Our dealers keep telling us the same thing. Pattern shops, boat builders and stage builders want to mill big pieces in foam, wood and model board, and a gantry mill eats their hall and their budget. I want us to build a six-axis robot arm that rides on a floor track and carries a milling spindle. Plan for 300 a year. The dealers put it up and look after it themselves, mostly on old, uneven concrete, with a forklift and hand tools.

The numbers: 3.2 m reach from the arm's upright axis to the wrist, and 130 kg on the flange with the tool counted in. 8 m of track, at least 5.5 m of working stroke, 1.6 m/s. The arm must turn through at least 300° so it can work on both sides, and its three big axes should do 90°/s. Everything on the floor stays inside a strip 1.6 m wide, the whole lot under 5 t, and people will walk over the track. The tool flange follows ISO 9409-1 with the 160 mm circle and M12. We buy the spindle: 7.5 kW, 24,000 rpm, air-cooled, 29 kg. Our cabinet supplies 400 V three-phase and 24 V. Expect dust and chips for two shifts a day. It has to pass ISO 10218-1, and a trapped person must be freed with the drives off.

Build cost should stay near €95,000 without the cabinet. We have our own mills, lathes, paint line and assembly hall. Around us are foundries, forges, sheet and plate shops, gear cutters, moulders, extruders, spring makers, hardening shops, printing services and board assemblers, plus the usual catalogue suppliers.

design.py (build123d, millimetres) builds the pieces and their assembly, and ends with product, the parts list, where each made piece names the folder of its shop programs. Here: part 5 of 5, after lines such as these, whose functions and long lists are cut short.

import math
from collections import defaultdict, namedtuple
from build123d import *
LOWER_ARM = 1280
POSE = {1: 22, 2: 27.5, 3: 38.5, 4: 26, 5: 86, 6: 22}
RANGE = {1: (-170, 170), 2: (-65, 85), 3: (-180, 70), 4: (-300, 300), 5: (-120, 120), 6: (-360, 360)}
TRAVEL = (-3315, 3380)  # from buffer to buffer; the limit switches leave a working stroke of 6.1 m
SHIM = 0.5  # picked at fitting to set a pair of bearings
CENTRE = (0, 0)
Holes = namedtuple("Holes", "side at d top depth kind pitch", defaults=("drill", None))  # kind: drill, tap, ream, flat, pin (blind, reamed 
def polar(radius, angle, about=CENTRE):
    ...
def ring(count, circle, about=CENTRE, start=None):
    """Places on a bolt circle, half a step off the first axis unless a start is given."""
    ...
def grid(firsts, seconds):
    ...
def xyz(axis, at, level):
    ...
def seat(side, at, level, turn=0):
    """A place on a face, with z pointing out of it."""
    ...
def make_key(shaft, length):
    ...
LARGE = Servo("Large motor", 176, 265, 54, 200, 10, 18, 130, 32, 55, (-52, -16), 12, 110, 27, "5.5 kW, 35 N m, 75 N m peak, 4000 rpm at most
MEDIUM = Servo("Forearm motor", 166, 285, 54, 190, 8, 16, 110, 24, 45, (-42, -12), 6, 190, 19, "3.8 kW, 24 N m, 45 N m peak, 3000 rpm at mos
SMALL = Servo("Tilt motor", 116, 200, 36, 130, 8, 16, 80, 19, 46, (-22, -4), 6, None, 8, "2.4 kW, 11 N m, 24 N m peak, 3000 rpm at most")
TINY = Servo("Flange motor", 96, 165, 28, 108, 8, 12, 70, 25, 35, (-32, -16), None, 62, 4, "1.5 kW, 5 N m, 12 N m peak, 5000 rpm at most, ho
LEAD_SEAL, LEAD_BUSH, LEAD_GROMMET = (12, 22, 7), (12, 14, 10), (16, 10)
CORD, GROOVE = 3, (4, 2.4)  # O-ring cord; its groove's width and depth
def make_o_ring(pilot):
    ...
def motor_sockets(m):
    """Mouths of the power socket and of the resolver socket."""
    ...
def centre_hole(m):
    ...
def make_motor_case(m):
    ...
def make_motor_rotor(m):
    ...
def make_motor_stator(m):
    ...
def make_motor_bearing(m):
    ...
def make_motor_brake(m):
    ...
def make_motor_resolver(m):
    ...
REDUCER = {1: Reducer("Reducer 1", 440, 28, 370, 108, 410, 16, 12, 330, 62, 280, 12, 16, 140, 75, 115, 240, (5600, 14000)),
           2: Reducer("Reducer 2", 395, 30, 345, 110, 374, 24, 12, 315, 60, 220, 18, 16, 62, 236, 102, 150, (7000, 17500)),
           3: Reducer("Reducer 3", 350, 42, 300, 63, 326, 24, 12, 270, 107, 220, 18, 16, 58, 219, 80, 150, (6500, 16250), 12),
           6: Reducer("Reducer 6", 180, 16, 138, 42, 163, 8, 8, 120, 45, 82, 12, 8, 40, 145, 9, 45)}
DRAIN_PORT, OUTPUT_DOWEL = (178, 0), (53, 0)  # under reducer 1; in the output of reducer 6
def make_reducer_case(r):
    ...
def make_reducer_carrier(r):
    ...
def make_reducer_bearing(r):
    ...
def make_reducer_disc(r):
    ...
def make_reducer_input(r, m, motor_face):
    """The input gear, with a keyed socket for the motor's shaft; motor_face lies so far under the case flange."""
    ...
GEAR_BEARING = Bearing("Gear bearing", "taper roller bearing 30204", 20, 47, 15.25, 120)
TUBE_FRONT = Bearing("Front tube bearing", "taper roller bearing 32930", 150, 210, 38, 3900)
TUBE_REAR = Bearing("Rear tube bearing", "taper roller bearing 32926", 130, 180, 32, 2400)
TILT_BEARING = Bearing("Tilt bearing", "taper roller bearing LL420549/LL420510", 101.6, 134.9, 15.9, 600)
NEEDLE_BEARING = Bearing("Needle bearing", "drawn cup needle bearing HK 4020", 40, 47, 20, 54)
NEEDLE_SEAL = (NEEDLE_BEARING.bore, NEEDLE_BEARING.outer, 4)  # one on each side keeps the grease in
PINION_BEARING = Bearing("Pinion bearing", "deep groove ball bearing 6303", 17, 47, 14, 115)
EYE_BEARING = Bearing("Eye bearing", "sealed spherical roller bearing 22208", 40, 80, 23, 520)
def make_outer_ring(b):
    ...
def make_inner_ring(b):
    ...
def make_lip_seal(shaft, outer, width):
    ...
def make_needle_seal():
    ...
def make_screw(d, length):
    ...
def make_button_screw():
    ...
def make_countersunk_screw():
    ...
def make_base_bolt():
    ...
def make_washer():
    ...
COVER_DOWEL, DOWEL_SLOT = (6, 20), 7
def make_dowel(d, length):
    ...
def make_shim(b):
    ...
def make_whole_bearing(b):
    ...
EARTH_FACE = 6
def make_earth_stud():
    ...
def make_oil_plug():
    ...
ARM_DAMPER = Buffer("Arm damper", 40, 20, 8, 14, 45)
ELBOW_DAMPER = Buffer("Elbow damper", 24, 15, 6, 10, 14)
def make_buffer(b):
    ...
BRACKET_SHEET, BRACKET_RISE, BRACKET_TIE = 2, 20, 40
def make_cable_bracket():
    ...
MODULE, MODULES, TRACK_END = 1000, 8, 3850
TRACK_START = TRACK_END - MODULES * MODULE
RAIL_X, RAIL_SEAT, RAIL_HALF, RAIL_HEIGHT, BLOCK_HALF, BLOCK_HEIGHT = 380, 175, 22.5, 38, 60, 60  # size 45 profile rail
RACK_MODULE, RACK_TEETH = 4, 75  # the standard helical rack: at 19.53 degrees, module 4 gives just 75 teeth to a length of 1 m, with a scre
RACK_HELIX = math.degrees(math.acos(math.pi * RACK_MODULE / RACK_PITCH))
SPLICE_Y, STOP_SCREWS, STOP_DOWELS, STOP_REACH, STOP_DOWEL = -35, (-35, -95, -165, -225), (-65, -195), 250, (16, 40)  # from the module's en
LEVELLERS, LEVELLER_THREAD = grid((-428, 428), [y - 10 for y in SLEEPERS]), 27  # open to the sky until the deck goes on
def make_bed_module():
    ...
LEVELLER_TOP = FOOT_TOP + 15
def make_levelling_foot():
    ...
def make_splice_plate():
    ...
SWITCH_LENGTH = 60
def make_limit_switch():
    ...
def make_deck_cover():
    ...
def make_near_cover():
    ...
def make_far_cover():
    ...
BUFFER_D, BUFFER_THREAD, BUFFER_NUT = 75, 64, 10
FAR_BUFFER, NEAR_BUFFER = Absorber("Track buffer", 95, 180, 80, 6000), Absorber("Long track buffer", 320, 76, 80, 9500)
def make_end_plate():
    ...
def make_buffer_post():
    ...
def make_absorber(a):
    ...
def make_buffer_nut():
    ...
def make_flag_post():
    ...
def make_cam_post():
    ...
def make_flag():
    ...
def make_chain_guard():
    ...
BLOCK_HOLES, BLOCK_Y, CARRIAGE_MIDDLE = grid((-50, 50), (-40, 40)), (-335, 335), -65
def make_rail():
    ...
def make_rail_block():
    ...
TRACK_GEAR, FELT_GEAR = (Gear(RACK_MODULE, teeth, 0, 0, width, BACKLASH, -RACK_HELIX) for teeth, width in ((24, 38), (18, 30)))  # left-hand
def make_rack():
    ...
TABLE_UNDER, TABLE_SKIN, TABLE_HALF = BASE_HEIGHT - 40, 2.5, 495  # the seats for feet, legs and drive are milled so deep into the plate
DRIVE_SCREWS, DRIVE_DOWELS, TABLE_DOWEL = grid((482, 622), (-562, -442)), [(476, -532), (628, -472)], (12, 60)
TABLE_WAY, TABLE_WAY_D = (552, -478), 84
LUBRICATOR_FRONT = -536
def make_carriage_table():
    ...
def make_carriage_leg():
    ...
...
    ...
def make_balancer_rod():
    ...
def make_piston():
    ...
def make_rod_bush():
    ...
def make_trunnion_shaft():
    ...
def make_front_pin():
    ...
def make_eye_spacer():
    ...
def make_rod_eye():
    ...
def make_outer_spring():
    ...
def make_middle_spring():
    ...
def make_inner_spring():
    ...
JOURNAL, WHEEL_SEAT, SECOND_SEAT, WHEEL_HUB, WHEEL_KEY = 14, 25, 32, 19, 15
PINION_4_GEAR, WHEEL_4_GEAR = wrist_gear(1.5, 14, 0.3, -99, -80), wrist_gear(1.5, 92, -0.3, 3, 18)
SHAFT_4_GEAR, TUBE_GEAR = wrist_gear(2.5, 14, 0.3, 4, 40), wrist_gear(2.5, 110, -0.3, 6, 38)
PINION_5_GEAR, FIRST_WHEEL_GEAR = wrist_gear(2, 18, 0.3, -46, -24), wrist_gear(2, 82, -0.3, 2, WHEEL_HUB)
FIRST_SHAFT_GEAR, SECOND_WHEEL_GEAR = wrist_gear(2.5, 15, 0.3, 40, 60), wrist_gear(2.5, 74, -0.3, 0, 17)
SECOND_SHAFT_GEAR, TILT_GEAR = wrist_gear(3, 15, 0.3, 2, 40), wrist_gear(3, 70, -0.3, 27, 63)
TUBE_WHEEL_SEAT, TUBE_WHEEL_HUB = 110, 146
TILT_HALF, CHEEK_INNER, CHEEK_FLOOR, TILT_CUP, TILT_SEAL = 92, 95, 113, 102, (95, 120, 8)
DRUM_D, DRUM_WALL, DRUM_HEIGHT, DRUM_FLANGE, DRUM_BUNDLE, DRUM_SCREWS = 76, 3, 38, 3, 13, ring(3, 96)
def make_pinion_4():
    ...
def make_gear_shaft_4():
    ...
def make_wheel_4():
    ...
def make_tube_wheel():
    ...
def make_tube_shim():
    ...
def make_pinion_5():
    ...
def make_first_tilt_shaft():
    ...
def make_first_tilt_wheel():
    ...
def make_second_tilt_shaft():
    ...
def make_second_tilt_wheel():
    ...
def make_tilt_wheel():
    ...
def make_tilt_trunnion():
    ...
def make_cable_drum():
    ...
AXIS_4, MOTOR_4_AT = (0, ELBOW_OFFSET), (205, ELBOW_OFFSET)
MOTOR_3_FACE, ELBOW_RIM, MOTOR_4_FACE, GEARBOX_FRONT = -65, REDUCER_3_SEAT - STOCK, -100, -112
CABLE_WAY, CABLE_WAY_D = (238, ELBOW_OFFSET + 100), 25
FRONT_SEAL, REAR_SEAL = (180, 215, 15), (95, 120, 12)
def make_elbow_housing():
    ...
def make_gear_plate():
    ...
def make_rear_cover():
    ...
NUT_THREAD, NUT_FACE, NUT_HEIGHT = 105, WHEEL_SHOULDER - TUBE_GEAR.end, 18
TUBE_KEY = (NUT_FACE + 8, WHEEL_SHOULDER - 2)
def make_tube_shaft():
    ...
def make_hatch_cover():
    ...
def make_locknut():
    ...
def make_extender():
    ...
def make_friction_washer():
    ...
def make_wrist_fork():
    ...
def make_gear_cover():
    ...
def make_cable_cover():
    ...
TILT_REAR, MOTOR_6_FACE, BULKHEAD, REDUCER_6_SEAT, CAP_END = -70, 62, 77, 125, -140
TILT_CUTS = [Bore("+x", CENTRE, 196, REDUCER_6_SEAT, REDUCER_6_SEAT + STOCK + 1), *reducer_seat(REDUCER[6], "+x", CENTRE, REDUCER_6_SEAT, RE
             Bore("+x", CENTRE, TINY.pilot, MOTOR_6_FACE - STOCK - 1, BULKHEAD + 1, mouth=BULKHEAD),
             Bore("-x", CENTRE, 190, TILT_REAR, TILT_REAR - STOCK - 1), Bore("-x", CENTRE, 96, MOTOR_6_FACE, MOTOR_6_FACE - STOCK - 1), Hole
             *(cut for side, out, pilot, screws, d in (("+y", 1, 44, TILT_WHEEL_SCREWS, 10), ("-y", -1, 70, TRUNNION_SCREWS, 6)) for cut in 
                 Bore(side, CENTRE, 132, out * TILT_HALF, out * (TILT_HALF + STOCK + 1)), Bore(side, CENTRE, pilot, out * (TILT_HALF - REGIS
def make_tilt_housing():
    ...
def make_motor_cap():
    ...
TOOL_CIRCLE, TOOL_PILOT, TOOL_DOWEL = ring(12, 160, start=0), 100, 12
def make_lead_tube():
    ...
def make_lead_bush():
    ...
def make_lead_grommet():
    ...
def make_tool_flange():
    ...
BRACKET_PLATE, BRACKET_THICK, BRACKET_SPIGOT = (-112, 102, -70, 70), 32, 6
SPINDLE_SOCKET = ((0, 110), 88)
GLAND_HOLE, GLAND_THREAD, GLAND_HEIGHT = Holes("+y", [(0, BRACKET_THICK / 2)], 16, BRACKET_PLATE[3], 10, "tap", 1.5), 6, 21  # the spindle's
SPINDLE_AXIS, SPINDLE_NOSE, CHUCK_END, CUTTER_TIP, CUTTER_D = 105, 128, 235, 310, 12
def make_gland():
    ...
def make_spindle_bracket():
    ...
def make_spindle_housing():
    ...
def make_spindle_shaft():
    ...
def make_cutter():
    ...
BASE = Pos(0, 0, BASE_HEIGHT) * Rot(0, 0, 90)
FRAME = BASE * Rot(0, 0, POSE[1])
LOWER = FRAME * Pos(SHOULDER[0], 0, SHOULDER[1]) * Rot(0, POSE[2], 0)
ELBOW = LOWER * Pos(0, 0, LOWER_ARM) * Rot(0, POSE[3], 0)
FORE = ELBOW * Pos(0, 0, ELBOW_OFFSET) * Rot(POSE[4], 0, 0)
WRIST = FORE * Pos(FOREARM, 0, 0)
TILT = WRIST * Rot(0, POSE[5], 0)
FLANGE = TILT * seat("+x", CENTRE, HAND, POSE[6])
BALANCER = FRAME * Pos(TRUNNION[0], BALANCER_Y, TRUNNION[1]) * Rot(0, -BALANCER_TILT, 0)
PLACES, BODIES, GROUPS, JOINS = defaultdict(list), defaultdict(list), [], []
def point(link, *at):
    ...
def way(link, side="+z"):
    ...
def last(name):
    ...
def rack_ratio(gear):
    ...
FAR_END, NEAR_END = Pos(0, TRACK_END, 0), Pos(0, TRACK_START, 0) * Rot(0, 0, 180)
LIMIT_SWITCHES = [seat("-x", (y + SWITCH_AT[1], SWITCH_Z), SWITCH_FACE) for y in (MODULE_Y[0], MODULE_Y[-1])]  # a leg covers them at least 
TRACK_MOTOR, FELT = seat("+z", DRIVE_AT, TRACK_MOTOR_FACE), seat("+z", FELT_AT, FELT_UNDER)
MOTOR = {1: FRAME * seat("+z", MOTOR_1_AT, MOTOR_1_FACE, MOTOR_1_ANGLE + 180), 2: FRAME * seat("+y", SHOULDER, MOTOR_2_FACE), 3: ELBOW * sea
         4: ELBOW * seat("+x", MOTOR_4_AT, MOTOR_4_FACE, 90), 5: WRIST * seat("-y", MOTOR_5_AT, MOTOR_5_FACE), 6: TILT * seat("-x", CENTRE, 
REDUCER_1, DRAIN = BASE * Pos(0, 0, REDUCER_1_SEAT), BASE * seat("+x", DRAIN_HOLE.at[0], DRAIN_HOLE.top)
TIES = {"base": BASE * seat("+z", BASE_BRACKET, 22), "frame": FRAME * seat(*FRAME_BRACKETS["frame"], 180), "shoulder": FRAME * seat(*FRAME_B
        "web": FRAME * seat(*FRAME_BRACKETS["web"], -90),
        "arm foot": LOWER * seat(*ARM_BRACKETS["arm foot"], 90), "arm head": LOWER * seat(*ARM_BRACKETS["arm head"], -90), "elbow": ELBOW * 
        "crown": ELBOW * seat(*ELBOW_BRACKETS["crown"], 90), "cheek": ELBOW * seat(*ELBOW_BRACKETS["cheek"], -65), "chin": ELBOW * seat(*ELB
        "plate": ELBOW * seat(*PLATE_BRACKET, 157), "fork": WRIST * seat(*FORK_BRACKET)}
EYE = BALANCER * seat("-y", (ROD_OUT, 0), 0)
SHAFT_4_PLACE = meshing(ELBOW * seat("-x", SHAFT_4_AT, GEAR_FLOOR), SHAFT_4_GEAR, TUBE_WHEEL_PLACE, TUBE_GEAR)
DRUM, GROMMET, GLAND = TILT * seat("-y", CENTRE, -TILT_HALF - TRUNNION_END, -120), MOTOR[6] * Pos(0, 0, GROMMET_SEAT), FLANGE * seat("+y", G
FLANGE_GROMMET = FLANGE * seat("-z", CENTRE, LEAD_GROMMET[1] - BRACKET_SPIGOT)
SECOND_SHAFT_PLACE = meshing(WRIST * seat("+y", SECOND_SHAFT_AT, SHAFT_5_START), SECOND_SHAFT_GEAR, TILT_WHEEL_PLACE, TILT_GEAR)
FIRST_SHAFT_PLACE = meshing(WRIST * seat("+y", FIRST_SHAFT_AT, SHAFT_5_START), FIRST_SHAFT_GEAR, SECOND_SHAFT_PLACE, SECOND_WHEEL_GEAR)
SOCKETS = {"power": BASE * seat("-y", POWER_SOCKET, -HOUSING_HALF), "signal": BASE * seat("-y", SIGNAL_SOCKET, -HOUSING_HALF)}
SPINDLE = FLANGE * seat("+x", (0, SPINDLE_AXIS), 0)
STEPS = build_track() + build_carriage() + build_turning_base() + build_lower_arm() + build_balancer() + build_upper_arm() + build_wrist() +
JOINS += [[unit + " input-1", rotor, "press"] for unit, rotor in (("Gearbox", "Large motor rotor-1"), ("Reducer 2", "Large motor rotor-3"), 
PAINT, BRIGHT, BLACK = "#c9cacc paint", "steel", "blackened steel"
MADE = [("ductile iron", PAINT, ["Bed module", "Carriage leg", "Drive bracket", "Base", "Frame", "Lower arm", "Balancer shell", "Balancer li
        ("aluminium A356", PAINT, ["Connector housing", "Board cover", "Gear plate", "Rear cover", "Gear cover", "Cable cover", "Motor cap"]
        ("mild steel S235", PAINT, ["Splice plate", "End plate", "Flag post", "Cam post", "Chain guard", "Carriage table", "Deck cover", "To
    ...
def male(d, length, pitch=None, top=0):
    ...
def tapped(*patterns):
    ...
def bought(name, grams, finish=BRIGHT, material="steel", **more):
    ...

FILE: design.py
def list_pieces():
    pieces = {name: {"folder": name.lower().replace(" ", "_"), "material": material, "finish": finish} for material, finish, names in MADE for name in names}
    planned = {"Felt axle": male(10, 19, top=AXLE_TOP), "Drive bracket": tapped(DRIVE_CUTS[-1]),
               "Balancer rod": male(30, 24, 2, 28 - EYE_SHANK), "Rod eye": tapped(EYE_CUTS[-1])}
    for name, threads in planned.items():
        pieces[name]["threads"] = threads
    pieces |= {name: {"bought": name.replace("Screw", "ISO4762"), "finish": "zinc steel"} for name in PLACES if name.startswith("Screw")}
    pieces |= {name: {"bought": f"ORING {name.split()[1]}x{CORD}"} for name in PLACES if name.startswith("O-ring")}
    for m in (LARGE, MEDIUM, SMALL, TINY):
        name = f"AC servo motor 400 V {m.rating}, with shaft seal, resolver, thermistor and 24 V brake"
        for part, share, finish, material in (("case", 0.3, PAINT, "aluminium"), ("stator", 0.3, "copper", "steel"), ("rotor", 0.24, BRIGHT, "steel"), ("brake", 0.125, BLACK, "steel"), ("resolver", 0.015, BLACK, "steel"), ("bearing", 0.01, BRIGHT, "steel")):
            pieces[f"{m.name} {part}"] = bought(name, 1000 * share * m.kg, finish, material)
        if m.centre:
            pieces[m.name + " rotor"]["threads"] = tapped(centre_hole(m))
        if m is TINY:
            pieces |= {m.name + " seal": bought(name, 3, "black rubber", "rubber FKM"), m.name + " bush": bought(name, 3, "bronze", "bronze")}
    for r in REDUCER.values():
        rating = "{} N m rated, {} N m start-stop, ".format(*r.torques) if r.torques else ""
        name = f"two-stage cycloidal reducer {r.flange} mm, {r.ratio}:1, {rating}with main bearings and lip seals"
        for part, share in (("case", 0.3), ("carrier", 0.34), ("disc", 0.14), ("bearing", 0.02), ("input", 0.04)):
            pieces[f"{r.name} {part}"] = bought(name, 1000 * share * r.kg, PAINT if part == "case" else BRIGHT)
        if r is not REDUCER[1]:
            pieces[r.name + " carrier"]["threads"] = tapped(Holes("+z", ring(r.out_count, r.out_circle), r.out_screw, r.face, 2 * r.out_screw))
    for b in (GEAR_BEARING, TUBE_FRONT, TUBE_REAR, TILT_BEARING, EYE_BEARING):
        pieces |= {b.name + " outer ring": bought(b.kind, 0.4 * b.grams), b.name + " inner ring": bought(b.kind, 0.6 * b.grams)}
    for a in (FAR_BUFFER, NEAR_BUFFER):
        pieces[a.name] = bought(f"hydraulic safety shock absorber M{BUFFER_THREAD}x2, 5 kJ, stroke {a.stroke}", a.grams, PAINT, threads=male(BUFFER_THREAD, a.behind, 2))
    for b in (ARM_DAMPER, ELBOW_DAMPER):
        pieces[b.name] = bought(f"rubber buffer {b.d} x {b.height} with M{b.stud} stud", b.grams, "#b8b9bb rubber", "rubber", threads=male(b.stud, b.length))
    gearbox, spindle = f"planetary gearbox size 140, {GEARBOX_RATIO}:1", "air-cooled milling spindle motor 400 V 7.5 kW 24000 rpm, with shrink chuck"
    return pieces | {
        "Button screw": {"bought": "ISO7380 M6x12", "finish": "zinc steel"}, "Base bolt": {"bought": "ISO4017 M24x80", "finish": "zinc steel"}, "Base washer": {"bought": "ISO7089 M24"}, "Tool dowel": {"bought": "ISO2338 12x40"},
        "Levelling foot": bought("levelling element 90 with hollow M27x2 screw for an M16 anchor", 1000, "zinc steel", threads=male(LEVELLER_THREAD, LEVELLER_TOP - 22, 2, LEVELLER_TOP)),
        "Buffer nut": bought(f"locking ring M{BUFFER_THREAD}x2", 140, BLACK, threads=tapped(Holes("+z", [CENTRE], BUFFER_THREAD, BUFFER_NUT, BUFFER_NUT, pitch=2))),
        "Limit switch": bought("inductive proximity sensor M12x1, 24 V, 6 mm range, normally closed", 25, "nickel", "brass", threads=male(12, SWITCH_LENGTH - 10, 1, SWITCH_LENGTH - 10)),
        "Stop dowel": {"bought": "ISO2338 {}x{}".format(*STOP_DOWEL)}, "Table dowel": {"bought": "ISO2338 {}x{}".format(*TABLE_DOWEL)},
        "Rail": bought(f"profile rail size 45, {MODULES} m in butted lengths", 10300 * MODULES),
        "Runner block": bought("ball runner block size 45, flanged, with wipers and lubricant reservoirs", 3200, threads=tapped(Holes("+z", BLOCK_HOLES, 12, BLOCK_HEIGHT, 22))),
        "Rack": bought(f"hardened helical rack, module {RACK_MODULE}, {RACK_HELIX:.2f} degrees right hand, 40 x 40, {MODULES} butted lengths of 1 m", 11000 * MODULES),
        "Felt pinion": bought(f"felt lubricating pinion, module {RACK_MODULE}, {FELT_GEAR.teeth} teeth, left hand", 45, "grey felt", "felt"),
        "Gearbox case": bought(gearbox, 9000, BLACK, threads=tapped(*GEARBOX_HOLES)), "Gearbox output": bought(gearbox, 6000, threads=tapped(GEARBOX_CENTRE)), "Gearbox input": bought(gearbox, 900),
        "Lubricator": bought("battery-driven grease lubricator 400 cm3", 1500, PAINT, "PA6"),
        "Energy chain": bought(f"heavy-series energy chain {2 * CHAIN_HALF} x {2 * CHAIN_HIGH}, R{CHAIN_RADIUS}, cambered, with threaded bushes in its end link", 13800, "#c9cacc plastic", "PA6-GF30", threads=tapped(END_LINK_HOLES)),
        "Power socket": bought("heavy-duty bulkhead socket 16 B, 32 poles and earth, 500 V 16 A", 220, PAINT, "aluminium"),
        "Signal socket": bought("M23 panel socket with square flange and seal, 12 poles", 60, "nickel", "brass"), "Blanking cap": bought("blanking cap M20 for the user's socket", 90, PAINT, "aluminium", threads=male(20, 8, 1.5)),
        "Gland": bought("brass cable gland M16x1.5 with four-hole insert", 25, "nickel", "brass", threads=male(GLAND_HOLE.d, GLAND_THREAD, GLAND_HOLE.pitch)),
        "Countersunk screw": {"bought": "ISO10642 M4x10", "finish": "zinc steel"},
        "Oil plug": bought("screw plug DIN 910 M10x1", 12, "zinc steel", threads=male(10, 8, 1)), **{b.name: bought(b.kind, b.grams) for b in (NEEDLE_BEARING, PINION_BEARING)},
        "Rod bush": bought("self-lubricating bronze bush with graphite plugs {} x {} x {}".format(*ROD_BUSH), 440, "bronze", "bronze"), "Rod wiper": bought("rod wiper {} x {} x {} NBR".format(*ROD_WIPER), 15, "black rubber", "rubber NBR"),
        "Centre seal": bought("radial shaft seal {} x {} x {} FKM".format(*CENTRE_SEAL), 75, "black rubber", "rubber FKM"), "Tilt seal": bought("radial shaft seal {} x {} x {} NBR".format(*TILT_SEAL), 40, "black rubber", "rubber NBR"),
        "Needle seal": bought("sealing ring G {} x {} x {} NBR".format(*NEEDLE_SEAL), 3, "black rubber", "rubber NBR"),
        "Drain plug": bought("bulkhead hose fitting M16x1.5 with screw cap", 55, "zinc steel", threads=male(DRAIN_HOLE.d, DRAIN_PLUG, 1.5)),
        "Housing gasket": bought(f"self-adhesive EPDM foam sealing strip {GASKET_FOAM} thick", 15, "black rubber", "foam EPDM"), "Tube shim": bought(f"shim ring {TUBE_REAR.bore} x {TUBE_WHEEL_HUB} x {SHIM}", 13),
        "Standoff": bought(f"hexagon standoff M4 x {STANDOFF}, male and female", 24, "nickel", "brass", threads=male(4, 8) + tapped(Holes("+z", [CENTRE], 4, STANDOFF, 10))),
        "Battery": bought("lithium primary battery pack 7.2 V with protection diode and fuse", 60, "black plastic", "ABS"),
        "Warning plate": bought("self-adhesive aluminium plate {} x {} x {}, printed: A loaded axis sinks when its brake is released. Hold it up first. "
                                "With the forearm folded back, the balancer can swing the lower arm up.".format(*WARNING_PLATE), 29, "#f2c200 paint", "aluminium"),
        "Front seal": bought("radial shaft seal {} x {} x {} NBR".format(*FRONT_SEAL), 190, "black rubber", "rubber NBR"), "Rear seal": bought("radial shaft seal {} x {} x {} NBR".format(*REAR_SEAL), 70, "black rubber", "rubber NBR"),
        "Locknut": bought("self-locking shaft nut KM 21, M105x2", 850, threads=tapped(Holes("+z", [CENTRE], NUT_THREAD, NUT_HEIGHT, NUT_HEIGHT, pitch=2))),
        "Spindle housing": bought(spindle, 19000, PAINT, "aluminium"), "Spindle shaft": bought(spindle, 10000), "Cutter": {"bought": f"solid carbide ball-nose cutter {CUTTER_D} mm", "finish": BRIGHT, "material": "carbide"},
        "Cover dowel": {"bought": "ISO2338 {}x{}".format(*COVER_DOWEL)}, "Earth stud": bought("earth stud M6 with lock nut", 10, "brass", "brass", threads=male(6, 9)),
        **{name: bought(f"shim ring {b.outer - 8} x {b.outer} x {SHIM}", b.outer / 22) for name, b in (("Gear shim", GEAR_BEARING), ("Tilt shim", TILT_BEARING))},
        "Lead grommet": bought("four-hole sealing insert {} x {} NBR".format(*LEAD_GROMMET), 2, "black rubber", "rubber NBR"), "Cable entry": bought("split cable entry grommet", 110, "black rubber", "rubber NBR"),
        "Wheel key": bought("parallel key 8 x 7 x 15", 6), "Wide wheel key": bought("parallel key 10 x 7 x 15", 7), "Tube key": bought("parallel key 16 x 8 x 28", 25)}


# ---------------------------------------------------------------- motion
def hinge(name, on_body, body, place, side="+z", **more):
    return {"name": name, "type": "hinge", "on": on_body, "moves": body, "at": point(place), "axis": way(place, side), **more}


def gears(follows, gear, copy, drive, drive_gear, drive_copy):
    return {"follows": follows, "drive": drive, "ratio": -drive_gear.teeth / gear.teeth, "between": [copy + "-1", drive_copy + "-1"]}


LINKS = ["carriage", "frame", "lower arm", "elbow", "forearm", "tilt", "flange"]
AXES = {1: (FRAME, "+z"), 2: (LOWER, "+y"), 3: (ELBOW, "+y"), 4: (FORE, "+x"), 5: (TILT, "+y"), 6: (FLANGE, "+z")}
JOINTS = [{"name": "track", "type": "slide", "on": "track", "moves": "carriage", "at": [0, 0, RAIL_SEAT], "axis": [0, 1, 0], "range": TRAVEL},
          *(hinge(f"axis {k}", LINKS[k - 1], LINKS[k], *AXES[k], range=[limit - POSE[k] for limit in RANGE[k]]) for k in AXES),
          hinge("spindle", "flange", "spindle", SPINDLE),
          hinge("balancer", "frame", "balancer", BALANCER, "+y"), {"name": "rod", "type": "slide", "on": "balancer", "moves": "rod", "at": point(BALANCER, SHELL_NOSE, 0, 0), "axis": way(BALANCER, "+x")},
          *(hinge(name, body, name, *where) for name, body, *where in (
              ("track pinion", "carriage", TRACK_MOTOR), ("track rotor", "carriage", TRACK_MOTOR), ("felt pinion", "carriage", FELT), ("centre gear", "frame", REDUCER_1), ("rotor 1", "frame", MOTOR[1]),
              ("rotor 2", "frame", MOTOR[2]), ("rotor 3", "elbow", MOTOR[3]), ("shaft 4", "elbow", SHAFT_4_PLACE, "-z"), ("rotor 4", "elbow", MOTOR[4]),
              ("second tilt shaft", "forearm", SECOND_SHAFT_PLACE), ("first tilt shaft", "forearm", FIRST_SHAFT_PLACE), ("rotor 5", "forearm", MOTOR[5], "-z"), ("rotor 6", "tilt", MOTOR[6], "-z")))]
COUPLES = [{"follows": "track pinion", "drive": "track", "ratio": rack_ratio(TRACK_GEAR), "between": ["Track pinion-1", "Rack-1"]},
           {"follows": "felt pinion", "drive": "track", "ratio": rack_ratio(FELT_GEAR), "between": ["Felt pinion-1", "Rack-1"]},
           {"follows": "track rotor", "drive": "track pinion", "ratio": GEARBOX_RATIO, "between": ["Gearbox input-1", "Gearbox output-1"], "unit": True},
           *({"follows": follower, "drive": f"axis {k}", "ratio": hand * REDUCER[k].ratio, "between": [f"Reducer {k} input-1", f"Reducer {k} carrier-1"], "unit": True}
             for k, follower, hand in ((1, "centre gear", 1), (2, "rotor 2", 1), (3, "rotor 3", -1), (6, "rotor 6", 1))),
           gears("rotor 1", PINION_1_GEAR, "Pinion 1", "centre gear", CENTRE_GEAR, "Reducer 1 input"),
           gears("shaft 4", SHAFT_4_GEAR, "Gear shaft 4", "axis 4", TUBE_GEAR, "Tube wheel"), gears("rotor 4", PINION_4_GEAR, "Pinion 4", "shaft 4", WHEEL_4_GEAR, "Wheel 4"),
           gears("second tilt shaft", SECOND_SHAFT_GEAR, "Second tilt shaft", "axis 5", TILT_GEAR, "Tilt wheel"),
           gears("first tilt shaft", FIRST_SHAFT_GEAR, "First tilt shaft", "second tilt shaft", SECOND_WHEEL_GEAR, "Second tilt wheel"),
           gears("rotor 5", PINION_5_GEAR, "Pinion 5", "first tilt shaft", FIRST_WHEEL_GEAR, "First tilt wheel")]
# joint, motor and its copy, rated and peak force or torque, speed; the controller limits the peak, on axes 1 to 3 to less than the reducer's start-stop torque, and the balancer adds up to 7000 N m on axis 2
# Rated torque holds up to a motor's corner speed (1500 rpm for the large one); beyond it the drive weakens the field, and the top speeds are reached with less torque.
RATINGS = [("track", LARGE, 1, 6300, 10000, 1600), ("axis 1", LARGE, 2, 5600, 10000, 100), ("axis 2", LARGE, 3, 7000, 15000, 90), ("axis 3", LARGE, 4, 6500, 9000, 90),
           ("axis 4", MEDIUM, 1, 1200, 2200, 170), ("axis 5", SMALL, 1, 1100, 2000, 120), ("axis 6", TINY, 1, 600, 1200, 190)]
DRIVES = [*({"joint": joint, "by": [f"{m.name} stator-{k}", f"{m.name} rotor-{k}"], "rated": rated, "peak": peak, "speed": speed, "brake": True} for joint, m, k, rated, peak, speed in RATINGS),
          {"joint": "spindle", "by": ["Spindle housing-1", "Spindle shaft-1"], "rated": 6, "peak": 7, "speed": 144000}]
MOVES = [(1, 600, 0, 0, 0, 0, 0, 0), (0.4, 600, 3, 0, 0, 0, 0, 0), (1, 0, 3, 0, 0, 0, 0, 0), (1.7, 1500, 30, -18, -12, -26, -125, 55), (0.6, 1500, 42, -10, -22, -6, -105, 75), (1.7, 0, 0, 0, 0, 0, 0, 0)]  # seconds, track, axes
SHOW = [{"move": {"track": travel, **{f"axis {k}": angle for k, angle in zip(AXES, angles)}, "spindle": 1800 * count}, "seconds": seconds} for count, (seconds, travel, *angles) in enumerate(MOVES, 1)]


# ---------------------------------------------------------------- wiring
# Rails, all fused in the cabinet and brought by way of the energy chain: 400 V three-phase from one drive for each motor (13 A for the track and axes 1 to 3, 7, 5 and 3.8 A
# for axes 4 to 6, about twice that at peak) and from the spindle's inverter (14 A); 24 V 4 A that lifts the arm's brakes, switched by the cabinet's brake
# contactor; 24 V 4 A for the brake buttons; 24 V 0.8 A for the track's brake; 24 V 0.3 A for the measuring board, which a 7.2 V battery backs.
# Arm motors and spindle: power socket, arm harness. Arm brakes: power socket, brake board, arm harness. Resolvers and thermistors: arm harness, measuring board,
# RS-485 through the signal socket. Track motor, brake and resolver: their own two cables. The stop buttons open two contactors in series ahead of all drives.
# Each motor and the spindle has an earth core. The base's stud is earthed from the cabinet through the power socket's own leading contact, the bed's by a lead of its own.
# Every signal cable's screen has a pin at both ends; the measuring board bonds them to the earthed frame through its four screws. The track's two limit switches take 24 V from the cabinet and stop the track's drive.
MOTOR_AMPS, BRAKE_AMPS, SPINDLE_AMPS = {1: 13, 2: 13, 3: 13, 4: 7, 5: 5, 6: 3.8}, {1: 0.8, 2: 0.8, 3: 0.8, 4: 0.7, 5: 0.5, 6: 0.4}, 14
MOTOR_MM2 = {1: 4, 2: 4, 3: 4, 4: 1.5, 5: 0.75, 6: 0.75}
BRAKE_NETS, BUS_NETS = ["+24V", "RELEASE", *(f"BRAKE{k}" for k in BRAKE_AMPS), *["GND"] * 8], ["+24V", "GND", "BUS_A", "BUS_B", "SCREEN"]
PHASES = {"U": "brown", "V": "black", "W": "grey", "PE": "green-yellow"}
COLOURS = ["white", "brown", "green", "yellow", "grey", "pink", "blue", "red"]  # twisted pairs after DIN 47100
POWER_NETS = [*(f"{phase}{k}" for k in (*MOTOR_AMPS, 8) for phase in PHASES), "+24V", "RELEASE", "GND"]
EARTH_WIRE, SPINDLE_WIRE = "4 mm2 flex 600 V green-yellow", "AWG12 PTFE flex 600 V"
POWER_INSERT = SOCKETS["power"] * seat("-z", CENTRE, -20)
BRAKE_FEED = {"+24V": "red", "RELEASE": "orange", "GND": "blue"}


def resolver_nets(k):
    return ["EXC", "GND", f"SIN{k}_P", f"SIN{k}_N", f"COS{k}_P", f"COS{k}_N", f"PTC{k}", f"PTC{k + 1}" if k in range(1, 6) else "GND", "SCREEN"]


def power_pin(net):
    return str(POWER_NETS.index(net) + 1)


def phases(k, amps):
    """Net, pin at the motor, colour and current of a motor's four power leads."""
    return [(f"{phase}{k}", str(pin), colour, amps * (phase != "PE")) for pin, (phase, colour) in enumerate(PHASES.items(), 1)]


def signal_cable(nets, start, end):
    """Twisted pairs; the last net is the screen, whose drain wire is sleeved black and takes a pin of its own."""
    count = len(nets) - 1
    return {"kind": f"{count}x0.14 screened robot cable", "d": 5.4 if count > 4 else 4.6, "from": start, "to": end,
            "cores": [[net, str(pin), str(pin), colour, 0.3 if net in BUS_NETS[:2] else 0.05] for pin, (net, colour) in enumerate(zip(nets, [*COLOURS[:count], "black"]), 1)]}


def power_cable(cores, mm2, d, start, end):
    return {"kind": f"{len(cores)}x{mm2} screened robot cable 600 V", "d": d, "from": start, "to": end, "cores": cores}


def plug(copy, by, mouth, leaves=None, **more):
    angled = {"exit": leaves, "row": list(Vector(way(mouth)).cross(Vector(leaves)))} if leaves else {}
    return {"on": copy, "by": by, "at": point(mouth), "out": way(mouth), "row": way(mouth, "+x"), **angled, **more}


def contacts(place, places):
    return {str(pin): point(place, *at) for pin, at in enumerate(places, 1)}


def solder_cups(copy, socket):
    cups = socket * seat("-z", CENTRE, -14)
    return plug(copy, "solder", cups, pins=contacts(cups, ring(len(BUS_NETS), 8)))


def wrist_plug(side, mate):
    """One half of the pair in the trunnion's bore, where the spindle's leads part when the wrist comes off."""
    return {"by": "Mega-Fit 2x2", "at": point(TILT, -20, -92, 0), "out": way(TILT, side), "row": way(TILT), "body": "tilt", "mates": mate}


def earth_ring(copy, leaves):
    face = PLACES["Earth stud"][copy - 1] * Pos(0, 0, EARTH_FACE)
    return {"on": f"Earth stud-{copy}", "by": "ring M6", "at": point(face), "out": leaves, "row": way(face)}


def motor_plugs(name, m, copy, place, leaves=None):
    kinds = ("M23 6", "M12 12") if m.side > 150 else ("Mini-Fit 2x3", "Micro-Fit 2x5")
    return {f"{name} {use}": plug(f"{m.name} case-{copy}", by, place * mouth, leaves) for use, by, mouth in zip(("power", "resolver"), kinds, motor_sockets(m))}


def run(*via, cover="grey sleeve", **more):
    return {"via": list(via), **({"cover": cover} if cover else {}), **more}


def lead(link, *places):
    return [point(link, *at) for at in places]

def arm_harness():
    motors = {1: (LARGE, 2), 2: (LARGE, 3), 3: (LARGE, 4), 4: (MEDIUM, 1), 5: (SMALL, 1), 6: (TINY, 1)}
    angled = {2: way(FRAME, "-z"), 4: way(ELBOW, "-x")}
    ends = {"power": plug("Power socket-1", "ferrule", POWER_INSERT, pins=contacts(POWER_INSERT, grid(range(-28, 29, 8), range(-12, 13, 8)))),
            "bus": solder_cups("Signal socket-1", SOCKETS["signal"]), "tool": wrist_plug("-y", "Spindle.start"),
            "brakes": {"board": "Brake board-1", "ref": "J1"}, "board bus": {"board": "Measuring board-1", "ref": "J7", "after": "Measuring board-1"}}
    wires = [[net, f"power.{power_pin(net)}", f"brakes.{BRAKE_NETS.index(net) + 1}", f"1 mm2 flex {colour}", 4] for net, colour in BRAKE_FEED.items()]
    wires += [[net, f"power.{power_pin(net)}", f"tool.{pin}", f"{SPINDLE_WIRE} {colour}", amps] for net, pin, colour, amps in phases(8, SPINDLE_AMPS)]
    cables = [signal_cable(BUS_NETS, "bus", "board bus")]
    for k, (m, copy) in motors.items():
        ends |= motor_plugs(f"motor {k}", m, copy, MOTOR[k], angled.get(k)) | {f"board {k}": {"board": "Measuring board-1", "ref": f"J{k}", "after": "Measuring board-1", "keyed": "numbered sleeves and stepped lengths"}}
        wires += [[net, f"power.{power_pin(net)}", f"motor {k} power.{pin}", f"{MOTOR_MM2[k]} mm2 flex 600 V {colour}", amps] for net, pin, colour, amps in phases(k, MOTOR_AMPS[k])]
        wires += [[f"BRAKE{k}", f"brakes.{k + 2}", f"motor {k} power.5", "0.5 mm2 flex white", BRAKE_AMPS[k]], ["GND", f"brakes.{k + 10}", f"motor {k} power.6", "0.5 mm2 flex blue", BRAKE_AMPS[k]]]
        cables.append(signal_cable(resolver_nets(k), f"board {k}", f"motor {k} resolver"))
    bundles = {"base": 28, "frame": 28, "web": 13, "shoulder": 24, "arm foot": 24, "arm head": 24, "elbow": 24, "crown": 21, "cheek": 13, "chin": 13, "plate": 16, "fork": 16}
    holds = {name: {"tie": f"Cable bracket-{PLACES['Cable bracket'].index(TIES[name]) + 1}", "at": point(TIES[name], BRACKET_TIE, 0, BRACKET_RISE + d / 2 + 0.5), "along": way(TIES[name], "+x")} for name, d in bundles.items()}
    holds["frame"]["after"] = holds["frame"]["tie"]
    holds["drum"] = {"tie": "Cable drum-1", "at": point(DRUM, 0, (DRUM_D + DRUM_BUNDLE) / 2, DRUM_FLANGE + DRUM_BUNDLE / 2 + 2), "along": way(DRUM * Rot(0, 0, -12), "+x")}
    coil = [xyz("y", polar(radius, angle), level) for radius, angle, level in ((54, 100, -152), (54, 30, -153), (53, -40, -153), (52, -110, -151), (51, -180, -148), (50, -250, -142), (49, -320, -137), (47, -390, -134), (45, -440, -134))]
    into_trunnion = lead(DRUM, (22, 26, 13), (22, -2, 10), (6, -19, -6), (-6, -14, -32))
    holds |= {name: {"at": point(link, *at), "along": way(link, side)} for name, link, at, side in (
        ("sockets", BASE, (POWER_SOCKET[0], -130, 60), "+y"), ("pedestal", FRAME, (190, -12, 466), "+x"))}
    holds["box"] = {"by": "Cable entry-1", "at": point(FRAME, *xyz("y", ENTRY_AT, sum(ENTRY_WEB) / 2)), "along": way(FRAME, "+y"), "after": "Cable entry-1"}
    runs = [run("power", 135, "sockets", cover=None), run("bus", 205, "sockets", cover=None), run("sockets", 185, *lead(BASE, (-455, -40, 55)), "base"),
            run("base", 895, *lead(BASE, (-140, 0, 22), (-30, 0, 45), (0, 0, 120), (0, 0, 380)), *lead(FRAME, (25, -5, 448)), "frame"),
            run("frame", 185, "motor 1 power"), run("frame", 125, "motor 1 resolver", cover=None), run("frame", 83, "pedestal"),
            run("pedestal", 555, *lead(FRAME, (330, 20, 480), (440, 30, 470), (510, 100, 475)), "web"), run("web", 205, "motor 2 power"), run("web", 185, "motor 2 resolver"),
            run("pedestal", 169, *lead(FRAME, (238, 50, 452)), "box"), run("box", 115, "brakes", cover=None),
            *(run("box", length, *lead(FRAME, (228, 222, 480)), f"board {k}", cover=None) for k, length in zip((*motors, "bus"), (175, 200, 170, 198, 175, 200, 230))),
            run("pedestal", 225, *lead(FRAME, (218, -55, 432), (170, -105, 405)), "shoulder"),
            run("shoulder", 825, *lead(FRAME, (170, -330, 410), (270, -430, 580), (315, -400, 740)), *lead(LOWER, (0, -290, -10)), "arm foot"),
            run("arm foot", 1160, *lead(LOWER, (20, -225, 350), (10, -262, 850), (0, -322, 1075)), "arm head"),
            run("arm head", 740, *lead(LOWER, (0, -365, LOWER_ARM)), *lead(ELBOW, (90, -440, 20), (250, -390, 70), (275, -230, 105)), "elbow"),
            run("elbow", 165, *lead(ELBOW, (172, -151, 215), (200, -143, 258)), "cheek"), run("cheek", 240, *lead(ELBOW, (255, -132, 170), (243, -108, 90)), "chin"),
            run("chin", 120, "motor 3 power"), run("chin", 150, "motor 3 resolver"),
            run("elbow", 365, *lead(ELBOW, (120, -150, 250), (90, -85, 335)), "crown"),
            run("crown", 220, "motor 4 power"), run("crown", 235, "motor 4 resolver"),
            run("crown", 545, *lead(ELBOW, (30, 135, 322), (-70, 236, 302), (-130, *CABLE_WAY), (-215, *CABLE_WAY), (-252, 195, 282)), "plate"),
            run("plate", 1910, *lead(ELBOW, (-248, 35, 214), (-200, *AXIS_4), (300, *AXIS_4), (900, *AXIS_4)), *lead(WRIST, (-480, -8, 0), (-418, -66, 0), (-380, -140, 0)), "fork"),
            *(run("fork", length, *lead(WRIST, (-310, -150, z)), f"motor 5 {use}", cover=None) for use, length, z in (("power", 205, -26), ("resolver", 320, 26))),
            run("fork", 680, *lead(WRIST, *coil), "drum"),
            run("drum", 158, *into_trunnion, "motor 6 resolver", cover=None), *(run("drum", length, *into_trunnion[:2], end, cover=None) for end, length in (("motor 6 power", 145), ("tool", 115)))]
    return {"name": "Arm", "after": last("Screw M12x50"), "ends": ends, "holds": holds, "runs": runs, "wires": wires, "cables": cables}


def track_harness():
    ends = {"cabinet": {"by": "open", "at": [CHAIN_X, CHAIN_FIXED, CHAIN_LOW], "out": [0, 1, 0]},
            "arm power": plug("Power socket-1", "heavy-duty 32", SOCKETS["power"] * Pos(0, 0, 24), amps=16, fitted_in_place=True),
            "arm bus": plug("Signal socket-1", "M23 12", SOCKETS["signal"] * Pos(0, 0, 22))} | motor_plugs("track", LARGE, 1, TRACK_MOTOR, [0, 1, 0])
    to_socket = lambda *leads: [[net, power_pin(net), power_pin(net), colour, amps] for net, _, colour, amps in leads]
    cables = [*(power_cable(to_socket(*phases(k, MOTOR_AMPS[k]), *phases(7 - k, MOTOR_AMPS[7 - k])), 4, 15.5, "cabinet", "arm power") for k in (1, 2, 3)),
              power_cable(to_socket(*phases(8, SPINDLE_AMPS)), 4, 11.9, "cabinet", "arm power"),
              power_cable(to_socket(*((net, None, colour, 4) for net, colour in BRAKE_FEED.items())), 1.5, 8, "cabinet", "arm power"),
              power_cable([[net, pin, pin, colour, amps] for net, pin, colour, amps in [*phases(7, MOTOR_AMPS[1]), ("BRAKE7", "5", "white", BRAKE_AMPS[1]), ("GND", "6", "blue", BRAKE_AMPS[1])]], 4, 13.5, "cabinet", "track power"),
              signal_cable(BUS_NETS, "cabinet", "arm bus"), signal_cable(resolver_nets(7), "cabinet", "track resolver")]
    for terminal, core in enumerate((core for cable in cables for core in cable["cores"]), 1):
        core[1] = str(terminal)
    holds = {"comb": {"tie": "Energy chain-1", "at": [CHAIN_X, COMB, CHAIN_TOP - 7], "along": [0, 1, 0], "after": "Energy chain-1"}, "table": {"at": [TABLE_WAY[0], TABLE_WAY[1] - 8, TABLE_UNDER + 20], "along": [0, 0, 1]}}
    runs = [run("cabinet", round(2 * CHAIN_BEND - CHAIN_FIXED - COMB + math.pi * CHAIN_RADIUS), "comb", cover=None, chain=True), run("comb", 157, "table", cover=None),
            run("table", 215, "arm power"), run("table", 235, "arm bus"),
            run("table", 380, [620, -480, 455], [715, -560, 470], "track power"), run("table", 325, [610, -490, 480], [680, -560, 492], "track resolver")]
    return {"name": "Track", "ends": ends, "holds": holds, "runs": runs, "cables": cables, "wires": [["PE", "cabinet.PE", "arm power.PE", EARTH_WIRE]]}


def single_lead(name, start, end, via, **content):
    return {"name": name, "ends": {"start": start, "end": end}, "runs": [via], **content}


def switch_lead(copy, end, length):
    place = LIMIT_SWITCHES[copy - 1]
    cores = [["+24V", "1", "1", "brown", 0.1], [f"LIMIT{copy}", "2", "2", "white", 0.05], ["GND", "3", "3", "blue", 0.1]]
    return single_lead(f"Limit {copy}", plug(f"Limit switch-{copy}", "M12 4", place * Pos(0, 0, SWITCH_LENGTH)), {"by": "open", "at": point(end, 0, 20, 25), "out": way(end, "-y")},
                       run("start", length, [60, place.position.Y + math.copysign(130, end.position.Y), 130], point(end, 0, -length / 4, 40), "end", cover=None), after=f"Limit switch-{copy}",
                       cables=[{"kind": "3x0.34 sensor cable", "d": 4.5, "from": "start", "to": "end", "cores": cores}])


def spindle_harness():
    """Four fine-stranded leads twist along axis 6 between two grommets; only the fixed stub from the gland to the spindle's plug lies outside."""
    ends = {"start": wrist_plug("+y", "Arm.tool"), "end": plug("Spindle housing-1", "M23 6", FLANGE * seat("+y", *SPINDLE_SOCKET), way(FLANGE, "-z"), fitted_in_place=True)}
    holds = {"grommet": {"by": "Lead grommet-1", "at": point(GROMMET, 0, 0, LEAD_GROMMET[1] / 2), "along": way(GROMMET)},
             "flange": {"by": "Lead grommet-2", "at": point(FLANGE_GROMMET, 0, 0, LEAD_GROMMET[1] / 2), "along": way(FLANGE), "after": "@spindle bracket"},
             "gland": {"by": "Gland-1", "at": point(GLAND, 0, 0, GLAND_HEIGHT - 5), "along": way(GLAND), "after": "Gland-1"}}
    runs = [run("start", 175, *lead(TILT, (-36, -58, 0), (-100, -55, 0), (-124, -25, 0)), "grommet", cover=None),
            run("grommet", 303, "flange", cover=None), run("flange", 100, *lead(FLANGE, (0, 12, BRACKET_THICK / 2)), "gland", cover=None), run("gland", 107, "end", cover="grey sleeve")]
    return {"name": "Spindle", "after": "Lead grommet-1", "ends": ends, "holds": holds, "runs": runs,
            "wires": [[net, f"start.{pin}", f"end.{pin}", f"2.5 mm2 PTFE flex 600 V {colour}", amps] for net, pin, colour, amps in phases(8, SPINDLE_AMPS)]}


HARNESSES = [arm_harness(), spindle_harness(), track_harness(), switch_lead(1, FAR_END, 560), switch_lead(2, NEAR_END, 825),
             single_lead("Drain", plug("Reducer 1 case-1", "fitting", REDUCER_1 * seat("-z", DRAIN_PORT, -REDUCER[1].depth)), plug("Drain plug-1", "fitting", DRAIN * seat("-z", CENTRE, -DRAIN_PLUG)),
                         run("start", 165, "end", cover=None), after="Cable sleeve-1", cables=[{"kind": "PU hose 8x6", "d": 8, "from": "start", "to": "end"}]),
             single_lead("Battery", plug("Battery-1", "lead", FRAME * seat("+y", (BATTERY_AT[0] - 10, BATTERY_AT[1]), BOX_FLOOR + 22), pitch=3), {"board": "Measuring board-1", "ref": "J8"},
                         run("start", 125, "end", cover="twisted"), after="Battery-1", wires=[["BATTERY", "start.1", "end.1", "AWG24 red", 0.05], ["GND", "start.2", "end.2", "AWG24 black", 0.05]]),
             single_lead("Earth", earth_ring(1, [0, -1, 0]), {"by": "open", "at": [CHAIN_X, TRACK_START - 200, 10], "out": [0, 1, 0]}, run("start", 400, "end", cover=None), wires=[["PE", "start.1", "end.1", EARTH_WIRE]]),
             single_lead("Base earth", earth_ring(2, way(BASE, "-x")), plug("Power socket-1", "ferrule", POWER_INSERT * Pos(37, 0), pins={"PE": point(POWER_INSERT, 37, 0)}),
                         run("start", 185, "end", cover=None), after="Earth stud-2", wires=[["PE", "start.1", "end.PE", EARTH_WIRE]]),
             single_lead("Grease", plug("Lubricator-1", "fitting", seat("+y", (490, 560), LUBRICATOR_FRONT)), plug("Felt axle-1", "fitting", FELT * Pos(0, 0, AXLE_TOP), after="Felt axle-1"),
                         run("start", 405, [505, -495, 500], [524, -496, 380], [534, -540, 290], "end", cover=None), after="Lubricator-1", cables=[{"kind": "PU hose 4x2.5", "d": 4, "from": "start", "to": "end"}])]


def placed(name, piece):
    return [place * piece for place in PLACES[name]]


if __name__ == "__main__":
    assembly = Compound(children=[
        *placed("Bed module", make_bed_module()),  # Bed module
        *placed("Levelling foot", make_levelling_foot()),  # Levelling foot
        *placed("Splice plate", make_splice_plate()),  # Splice plate
        *placed("Rail", make_rail()),  # Rail
        *placed("Rack", make_rack()),  # Rack
        *placed("Runner block", make_rail_block()),  # Runner block
        *placed("End plate", make_end_plate()),  # End plate
        *placed("Stop dowel", make_dowel(*STOP_DOWEL)),  # Stop dowel
        *placed("Flag", make_flag()),  # Flag
        *placed("Buffer post", make_buffer_post()),  # Buffer post
        *placed("Flag post", make_flag_post()),  # Flag post
        *placed("Cam post", make_cam_post()),  # Cam post
        *placed("Track buffer", make_absorber(FAR_BUFFER)),  # Track buffer
        *placed("Long track buffer", make_absorber(NEAR_BUFFER)),  # Long track buffer
        *placed("Buffer nut", make_buffer_nut()),  # Buffer nut
        *placed("Limit switch", make_limit_switch()),  # Limit switch
        *placed("Carriage leg", make_carriage_leg()),  # Carriage leg
        *placed("Deck cover", make_deck_cover()),  # Deck cover
        *placed("Near cover", make_near_cover()),  # Near cover
        *placed("Far cover", make_far_cover()),  # Far cover
        *placed("Button screw", make_button_screw()),  # Button screw
        *placed("Chain guard", make_chain_guard()),  # Chain guard
        *placed("Chain tray", make_chain_tray()),  # Chain tray
        *placed("Towing bracket", make_towing_bracket()),  # Towing bracket
        *placed("Drive bracket", make_drive_bracket()),  # Drive bracket
        *placed("Gearbox case", make_gearbox_case()),  # Gearbox case
        *placed("Gearbox output", make_gearbox_output()),  # Gearbox output
        *placed("Gearbox input", make_gearbox_input()),  # Gearbox input
        *placed("Track pinion", make_track_pinion()),  # Track pinion
        *placed("Pinion washer", make_pinion_washer()),  # Pinion washer
        *placed("Felt pinion", make_felt_pinion()),  # Felt pinion
        *placed("Felt axle", make_felt_axle()),  # Felt axle
        *placed("Felt spacer", make_felt_spacer()),  # Felt spacer
        *placed("Large motor case", make_motor_case(LARGE)),  # Large motor case
        *placed("Large motor stator", make_motor_stator(LARGE)),  # Large motor stator
        *placed("Large motor brake", make_motor_brake(LARGE)),  # Large motor brake
        *placed("Large motor resolver", make_motor_resolver(LARGE)),  # Large motor resolver
        *placed("Large motor bearing", make_motor_bearing(LARGE)),  # Large motor bearing
        *placed("Large motor rotor", make_motor_rotor(LARGE)),  # Large motor rotor
        *placed("Motor hood", make_motor_hood()),  # Motor hood
        *placed("Hood wall", make_hood_wall()),  # Hood wall
        *placed("Hood side", make_hood_side()),  # Hood side
        *placed("Carriage table", make_carriage_table()),  # Carriage table
        *placed("Table dowel", make_dowel(*TABLE_DOWEL)),  # Table dowel
        *placed("Lubricator", make_lubricator()),  # Lubricator
        *placed("Energy chain", make_energy_chain()),  # Energy chain
        *placed("Locating sleeve", make_locating_sleeve()),  # Locating sleeve
        *placed("Frame", make_frame()),  # Frame
        *placed("Stop pin", make_stop_pin()),  # Stop pin
        *placed("Oil plug", make_oil_plug()),  # Oil plug
        *placed("Cable bracket", make_cable_bracket()),  # Cable bracket
        *placed("Base", make_base()),  # Base
        *placed("Reducer 1 case", make_reducer_case(REDUCER[1])),  # Reducer 1 case
        *placed("Reducer 1 bearing", make_reducer_bearing(REDUCER[1])),  # Reducer 1 bearing
        *placed("Reducer 1 carrier", make_reducer_carrier(REDUCER[1])),  # Reducer 1 carrier
        *placed("Reducer 1 disc", make_reducer_disc(REDUCER[1])),  # Reducer 1 disc
        *placed("Reducer 1 input", make_centre_gear()),  # Reducer 1 input
        *placed("Cable sleeve", make_cable_sleeve()),  # Cable sleeve
        *placed("Centre seal", make_lip_seal(*CENTRE_SEAL)),  # Centre seal
        *placed("Drain plug", make_drain_plug()),  # Drain plug
        *placed("Base washer", make_washer()),  # Base washer
        *placed("Base bolt", make_base_bolt()),  # Base bolt
        *placed("Pinion 1", make_pinion_1()),  # Pinion 1
        *placed("Battery", make_battery()),  # Battery
        *placed("Measuring board", make_measuring_board()),  # Measuring board
        *placed("Standoff", make_standoff()),  # Standoff
        *placed("Brake board", make_brake_board()),  # Brake board
        *placed("Lower arm", make_lower_arm()),  # Lower arm
        *placed("Arm damper", make_buffer(ARM_DAMPER)),  # Arm damper
        *placed("Elbow damper", make_buffer(ELBOW_DAMPER)),  # Elbow damper
        *placed("Reducer 2 case", make_reducer_case(REDUCER[2])),  # Reducer 2 case
        *placed("Reducer 2 bearing", make_reducer_bearing(REDUCER[2])),  # Reducer 2 bearing
        *placed("Reducer 2 carrier", make_reducer_carrier(REDUCER[2])),  # Reducer 2 carrier
        *placed("Reducer 2 disc", make_reducer_disc(REDUCER[2])),  # Reducer 2 disc
        *placed("Reducer 2 input", make_reducer_input(REDUCER[2], LARGE, MOTOR_2_FACE - REDUCER_2_SEAT)),  # Reducer 2 input
        *placed("Balancer rod", make_balancer_rod()),  # Balancer rod
        *placed("Piston", make_piston()),  # Piston
        *placed("Balancer shell", make_balancer_shell()),  # Balancer shell
        *placed("Rod bush", make_rod_bush()),  # Rod bush
        *placed("Rod wiper", make_lip_seal(*ROD_WIPER)),  # Rod wiper
        *placed("Outer spring", make_outer_spring()),  # Outer spring
        *placed("Middle spring", make_middle_spring()),  # Middle spring
        *placed("Inner spring", make_inner_spring()),  # Inner spring
        *placed("Rod eye", make_rod_eye()),  # Rod eye
        *placed("Eye bearing outer ring", make_outer_ring(EYE_BEARING)),  # Eye bearing outer ring
        *placed("Eye bearing inner ring", make_inner_ring(EYE_BEARING)),  # Eye bearing inner ring
        *placed("Balancer lid", make_balancer_lid()),  # Balancer lid
        *placed("Access cover", make_access_cover()),  # Access cover
        *placed("Eye spacer", make_eye_spacer()),  # Eye spacer
        *placed("Needle bearing", make_whole_bearing(NEEDLE_BEARING)),  # Needle bearing
        *placed("Needle seal", make_needle_seal()),  # Needle seal
        *placed("Trunnion shaft", make_trunnion_shaft()),  # Trunnion shaft
        *placed("Front pin", make_front_pin()),  # Front pin
        *placed("Tube shaft", make_tube_shaft()),  # Tube shaft
        *placed("Tube key", make_key(TUBE_WHEEL_SEAT, TUBE_KEY[1] - TUBE_KEY[0])),  # Tube key
        *placed("Gear plate", make_gear_plate()),  # Gear plate
        *placed("Rear seal", make_lip_seal(*REAR_SEAL)),  # Rear seal
        *placed("Elbow housing", make_elbow_housing()),  # Elbow housing
        *placed("Front tube bearing outer ring", make_outer_ring(TUBE_FRONT)),  # Front tube bearing outer ring
        *placed("Front tube bearing inner ring", make_inner_ring(TUBE_FRONT)),  # Front tube bearing inner ring
        *placed("Front seal", make_lip_seal(*FRONT_SEAL)),  # Front seal
        *placed("Rear tube bearing outer ring", make_outer_ring(TUBE_REAR)),  # Rear tube bearing outer ring
        *placed("Rear tube bearing inner ring", make_inner_ring(TUBE_REAR)),  # Rear tube bearing inner ring
        *placed("Gear bearing outer ring", make_outer_ring(GEAR_BEARING)),  # Gear bearing outer ring
        *placed("Gear bearing inner ring", make_inner_ring(GEAR_BEARING)),  # Gear bearing inner ring
        *placed("Tube wheel", make_tube_wheel()),  # Tube wheel
        *placed("Tube shim", make_tube_shim()),  # Tube shim
        *placed("Locknut", make_locknut()),  # Locknut
        *placed("Gear shaft 4", make_gear_shaft_4()),  # Gear shaft 4
        *placed("Wheel key", make_key(WHEEL_SEAT, WHEEL_KEY)),  # Wheel key
        *placed("Wide wheel key", make_key(SECOND_SEAT, WHEEL_KEY)),  # Wide wheel key
        *placed("Wheel 4", make_wheel_4()),  # Wheel 4
        *placed("Forearm motor case", make_motor_case(MEDIUM)),  # Forearm motor case
        *placed("Forearm motor stator", make_motor_stator(MEDIUM)),  # Forearm motor stator
        *placed("Forearm motor brake", make_motor_brake(MEDIUM)),  # Forearm motor brake
        *placed("Forearm motor resolver", make_motor_resolver(MEDIUM)),  # Forearm motor resolver
        *placed("Forearm motor bearing", make_motor_bearing(MEDIUM)),  # Forearm motor bearing
        *placed("Forearm motor rotor", make_motor_rotor(MEDIUM)),  # Forearm motor rotor
        *placed("Pinion 4", make_pinion_4()),  # Pinion 4
        *placed("Pinion bearing", make_whole_bearing(PINION_BEARING)),  # Pinion bearing
        *placed("Reducer 3 case", make_reducer_case(REDUCER[3])),  # Reducer 3 case
        *placed("Reducer 3 bearing", make_reducer_bearing(REDUCER[3])),  # Reducer 3 bearing
        *placed("Reducer 3 carrier", make_reducer_carrier(REDUCER[3])),  # Reducer 3 carrier
        *placed("Reducer 3 disc", make_reducer_disc(REDUCER[3])),  # Reducer 3 disc
        *placed("Reducer 3 input", make_reducer_input(REDUCER[3], LARGE, MOTOR_3_FACE - REDUCER_3_SEAT)),  # Reducer 3 input
        *placed("Extender", make_extender()),  # Extender
        *placed("Tilt housing", make_tilt_housing()),  # Tilt housing
        *placed("Reducer 6 case", make_reducer_case(REDUCER[6])),  # Reducer 6 case
        *placed("Reducer 6 bearing", make_reducer_bearing(REDUCER[6])),  # Reducer 6 bearing
        *placed("Reducer 6 carrier", make_reducer_carrier(REDUCER[6])),  # Reducer 6 carrier

        *placed("Reducer 6 disc", make_reducer_disc(REDUCER[6])),  # Reducer 6 disc
        *placed("Reducer 6 input", make_reducer_input(REDUCER[6], TINY, REDUCER_6_SEAT - MOTOR_6_FACE)),  # Reducer 6 input
        *placed("Flange motor case", make_motor_case(TINY)),  # Flange motor case
        *placed("Flange motor stator", make_motor_stator(TINY)),  # Flange motor stator
        *placed("Flange motor brake", make_motor_brake(TINY)),  # Flange motor brake
        *placed("Flange motor resolver", make_motor_resolver(TINY)),  # Flange motor resolver
        *placed("Flange motor bearing", make_motor_bearing(TINY)),  # Flange motor bearing
        *placed("Flange motor rotor", make_motor_rotor(TINY)),  # Flange motor rotor
        *placed("Flange motor seal", make_lip_seal(*LEAD_SEAL)),  # Flange motor seal
        *placed("Flange motor bush", make_lead_bush()),  # Flange motor bush
        *placed("Motor cap", make_motor_cap()),  # Motor cap
        *placed("Tool flange", make_tool_flange()),  # Tool flange
        *placed("Wrist fork", make_wrist_fork()),  # Wrist fork
        *placed("Tilt bearing outer ring", make_outer_ring(TILT_BEARING)),  # Tilt bearing outer ring
        *placed("Tilt bearing inner ring", make_inner_ring(TILT_BEARING)),  # Tilt bearing inner ring
        *placed("Tilt wheel", make_tilt_wheel()),  # Tilt wheel
        *placed("Tilt trunnion", make_tilt_trunnion()),  # Tilt trunnion
        *placed("First tilt shaft", make_first_tilt_shaft()),  # First tilt shaft
        *placed("First tilt wheel", make_first_tilt_wheel()),  # First tilt wheel
        *placed("Second tilt shaft", make_second_tilt_shaft()),  # Second tilt shaft
        *placed("Second tilt wheel", make_second_tilt_wheel()),  # Second tilt wheel
        *placed("Tilt motor case", make_motor_case(SMALL)),  # Tilt motor case
        *placed("Tilt motor stator", make_motor_stator(SMALL)),  # Tilt motor stator
        *placed("Tilt motor brake", make_motor_brake(SMALL)),  # Tilt motor brake
        *placed("Tilt motor resolver", make_motor_resolver(SMALL)),  # Tilt motor resolver
        *placed("Tilt motor bearing", make_motor_bearing(SMALL)),  # Tilt motor bearing
        *placed("Tilt motor rotor", make_motor_rotor(SMALL)),  # Tilt motor rotor
        *placed("Pinion 5", make_pinion_5()),  # Pinion 5
        *placed("Gear cover", make_gear_cover()),  # Gear cover
        *placed("Friction washer", make_friction_washer()),  # Friction washer
        *placed("Connector housing", make_connector_housing()),  # Connector housing
        *placed("Housing gasket", make_housing_gasket()),  # Housing gasket
        *placed("Power socket", make_power_socket()),  # Power socket
        *placed("Signal socket", make_signal_socket()),  # Signal socket
        *placed("Blanking cap", make_blanking_cap()),  # Blanking cap
        *placed("Board cover", make_board_cover()),  # Board cover
        *placed("Brake keypad", make_brake_keypad()),  # Brake keypad
        *placed("Button guard", make_button_guard()),  # Button guard
        *placed("Warning plate", make_warning_plate()),  # Warning plate
        *placed("Rear cover", make_rear_cover()),  # Rear cover
        *placed("Hatch cover", make_hatch_cover()),  # Hatch cover
        *placed("Cable cover", make_cable_cover()),  # Cable cover
        *placed("Tool dowel", make_dowel(TOOL_DOWEL, 40)),  # Tool dowel
        *placed("Cover dowel", make_dowel(*COVER_DOWEL)),  # Cover dowel
        *placed("Gear shim", make_shim(GEAR_BEARING)),  # Gear shim
        *placed("Tilt shim", make_shim(TILT_BEARING)),  # Tilt shim
        *placed("Tilt seal", make_lip_seal(*TILT_SEAL)),  # Tilt seal
        *placed("Cable drum", make_cable_drum()),  # Cable drum
        *placed("Countersunk screw", make_countersunk_screw()),  # Countersunk screw
        *placed("Lead tube", make_lead_tube()),  # Lead tube
        *placed("Lead grommet", make_lead_grommet()),  # Lead grommet
        *placed("Gland", make_gland()),  # Gland
        *placed("Cable entry", make_cable_entry()),  # Cable entry
        *placed("Earth stud", make_earth_stud()),  # Earth stud
        *placed("Spindle bracket", make_spindle_bracket()),  # Spindle bracket
        *placed("Spindle housing", make_spindle_housing()),  # Spindle housing
        *placed("Spindle shaft", make_spindle_shaft()),  # Spindle shaft
        *placed("Cutter", make_cutter()),  # Cutter
        *placed("O-ring 45", make_o_ring(45)),  # O-ring 45
        *placed("O-ring 70", make_o_ring(70)),  # O-ring 70
        *placed("O-ring 80", make_o_ring(80)),  # O-ring 80
        *placed("O-ring 110", make_o_ring(110)),  # O-ring 110
        *placed("O-ring 130", make_o_ring(130)),  # O-ring 130
        *placed("O-ring 138", make_o_ring(138)),  # O-ring 138
        *placed("O-ring 150", make_o_ring(150)),  # O-ring 150
        *placed("O-ring 240", make_o_ring(240)),  # O-ring 240
        *placed("O-ring 300", make_o_ring(300)),  # O-ring 300
        *placed("O-ring 345", make_o_ring(345)),  # O-ring 345
        *placed("O-ring 370", make_o_ring(370)),  # O-ring 370
        *placed("Screw M3x10", make_screw(3, 10)),  # Screw M3x10
        *placed("Screw M4x10", make_screw(4, 10)),  # Screw M4x10
        *placed("Screw M4x12", make_screw(4, 12)),  # Screw M4x12
        *placed("Screw M6x20", make_screw(6, 20)),  # Screw M6x20
        *placed("Screw M6x25", make_screw(6, 25)),  # Screw M6x25
        *placed("Screw M6x70", make_screw(6, 70)),  # Screw M6x70
        *placed("Screw M8x12", make_screw(8, 12)),  # Screw M8x12
        *placed("Screw M8x16", make_screw(8, 16)),  # Screw M8x16
        *placed("Screw M8x25", make_screw(8, 25)),  # Screw M8x25
        *placed("Screw M8x30", make_screw(8, 30)),  # Screw M8x30
        *placed("Screw M8x100", make_screw(8, 100)),  # Screw M8x100
        *placed("Screw M8x120", make_screw(8, 120)),  # Screw M8x120
        *placed("Screw M10x30", make_screw(10, 30)),  # Screw M10x30
        *placed("Screw M10x35", make_screw(10, 35)),  # Screw M10x35
        *placed("Screw M10x45", make_screw(10, 45)),  # Screw M10x45
        *placed("Screw M10x50", make_screw(10, 50)),  # Screw M10x50
        *placed("Screw M12x25", make_screw(12, 25)),  # Screw M12x25
        *placed("Screw M12x35", make_screw(12, 35)),  # Screw M12x35
        *placed("Screw M12x40", make_screw(12, 40)),  # Screw M12x40
        *placed("Screw M12x50", make_screw(12, 50)),  # Screw M12x50
        *placed("Screw M16x30", make_screw(16, 30)),  # Screw M16x30
        *placed("Screw M16x50", make_screw(16, 50)),  # Screw M16x50
        *placed("Screw M16x60", make_screw(16, 60)),  # Screw M16x60
        *placed("Screw M16x70", make_screw(16, 70)),  # Screw M16x70
        *placed("Screw M16x140", make_screw(16, 140)),  # Screw M16x140
        *placed("Screw M16x180", make_screw(16, 180)),  # Screw M16x180
    ])

    product = {
        "name": "Six-axis industrial robot on a floor track",
        "yearly": 300,
        "pieces": list_pieces(),
        "bodies": dict(BODIES),
        "joins": JOINS,
        "joints": JOINTS,
        "stops": [{"joint": "track", "at": limit, "between": ["Carriage table-1", buffer]} for limit, buffer in zip(TRAVEL, ("Long track buffer-1", "Track buffer-1"))],
        "loops": [{"between": ["rod", "lower arm"], "at": point(EYE), "axis": way(EYE)}],
        "couples": COUPLES,
        "springs": [{"copy": s.name + "-1", "from": ["rod", point(BALANCER, SPRING_START + k * SPRING_STEP, 0, 0)], "to": ["balancer", point(BALANCER, SPRING_WALL + k * SPRING_STEP, 0, 0)]} for k, s in enumerate(SPRINGS)],
        "drives": DRIVES,
        "tools": [{"on": "Tool flange-1", "at": point(FLANGE), "payload_kg": 130}],
        "tolerances": {"together": [["Carriage table", "Carriage leg"], ["Carriage table", "Drive bracket"]]},  # the dowel holes get their last reaming through the table at fitting
        "harnesses": HARNESSES,
        "order": GROUPS + STEPS,
        "show": SHOW,
        "stands": False,
        "mounted": [f"{name}-{k + 1}" for name in ("Levelling foot", "Chain guard", "Chain tray") for k in range(len(PLACES[name]))],
        "spec": {"grams": 4130000},  # the arm's 1405 kg, and estimates of 35 kg for the spindle, 400 for the carriage and 286 for each metre of track
    }
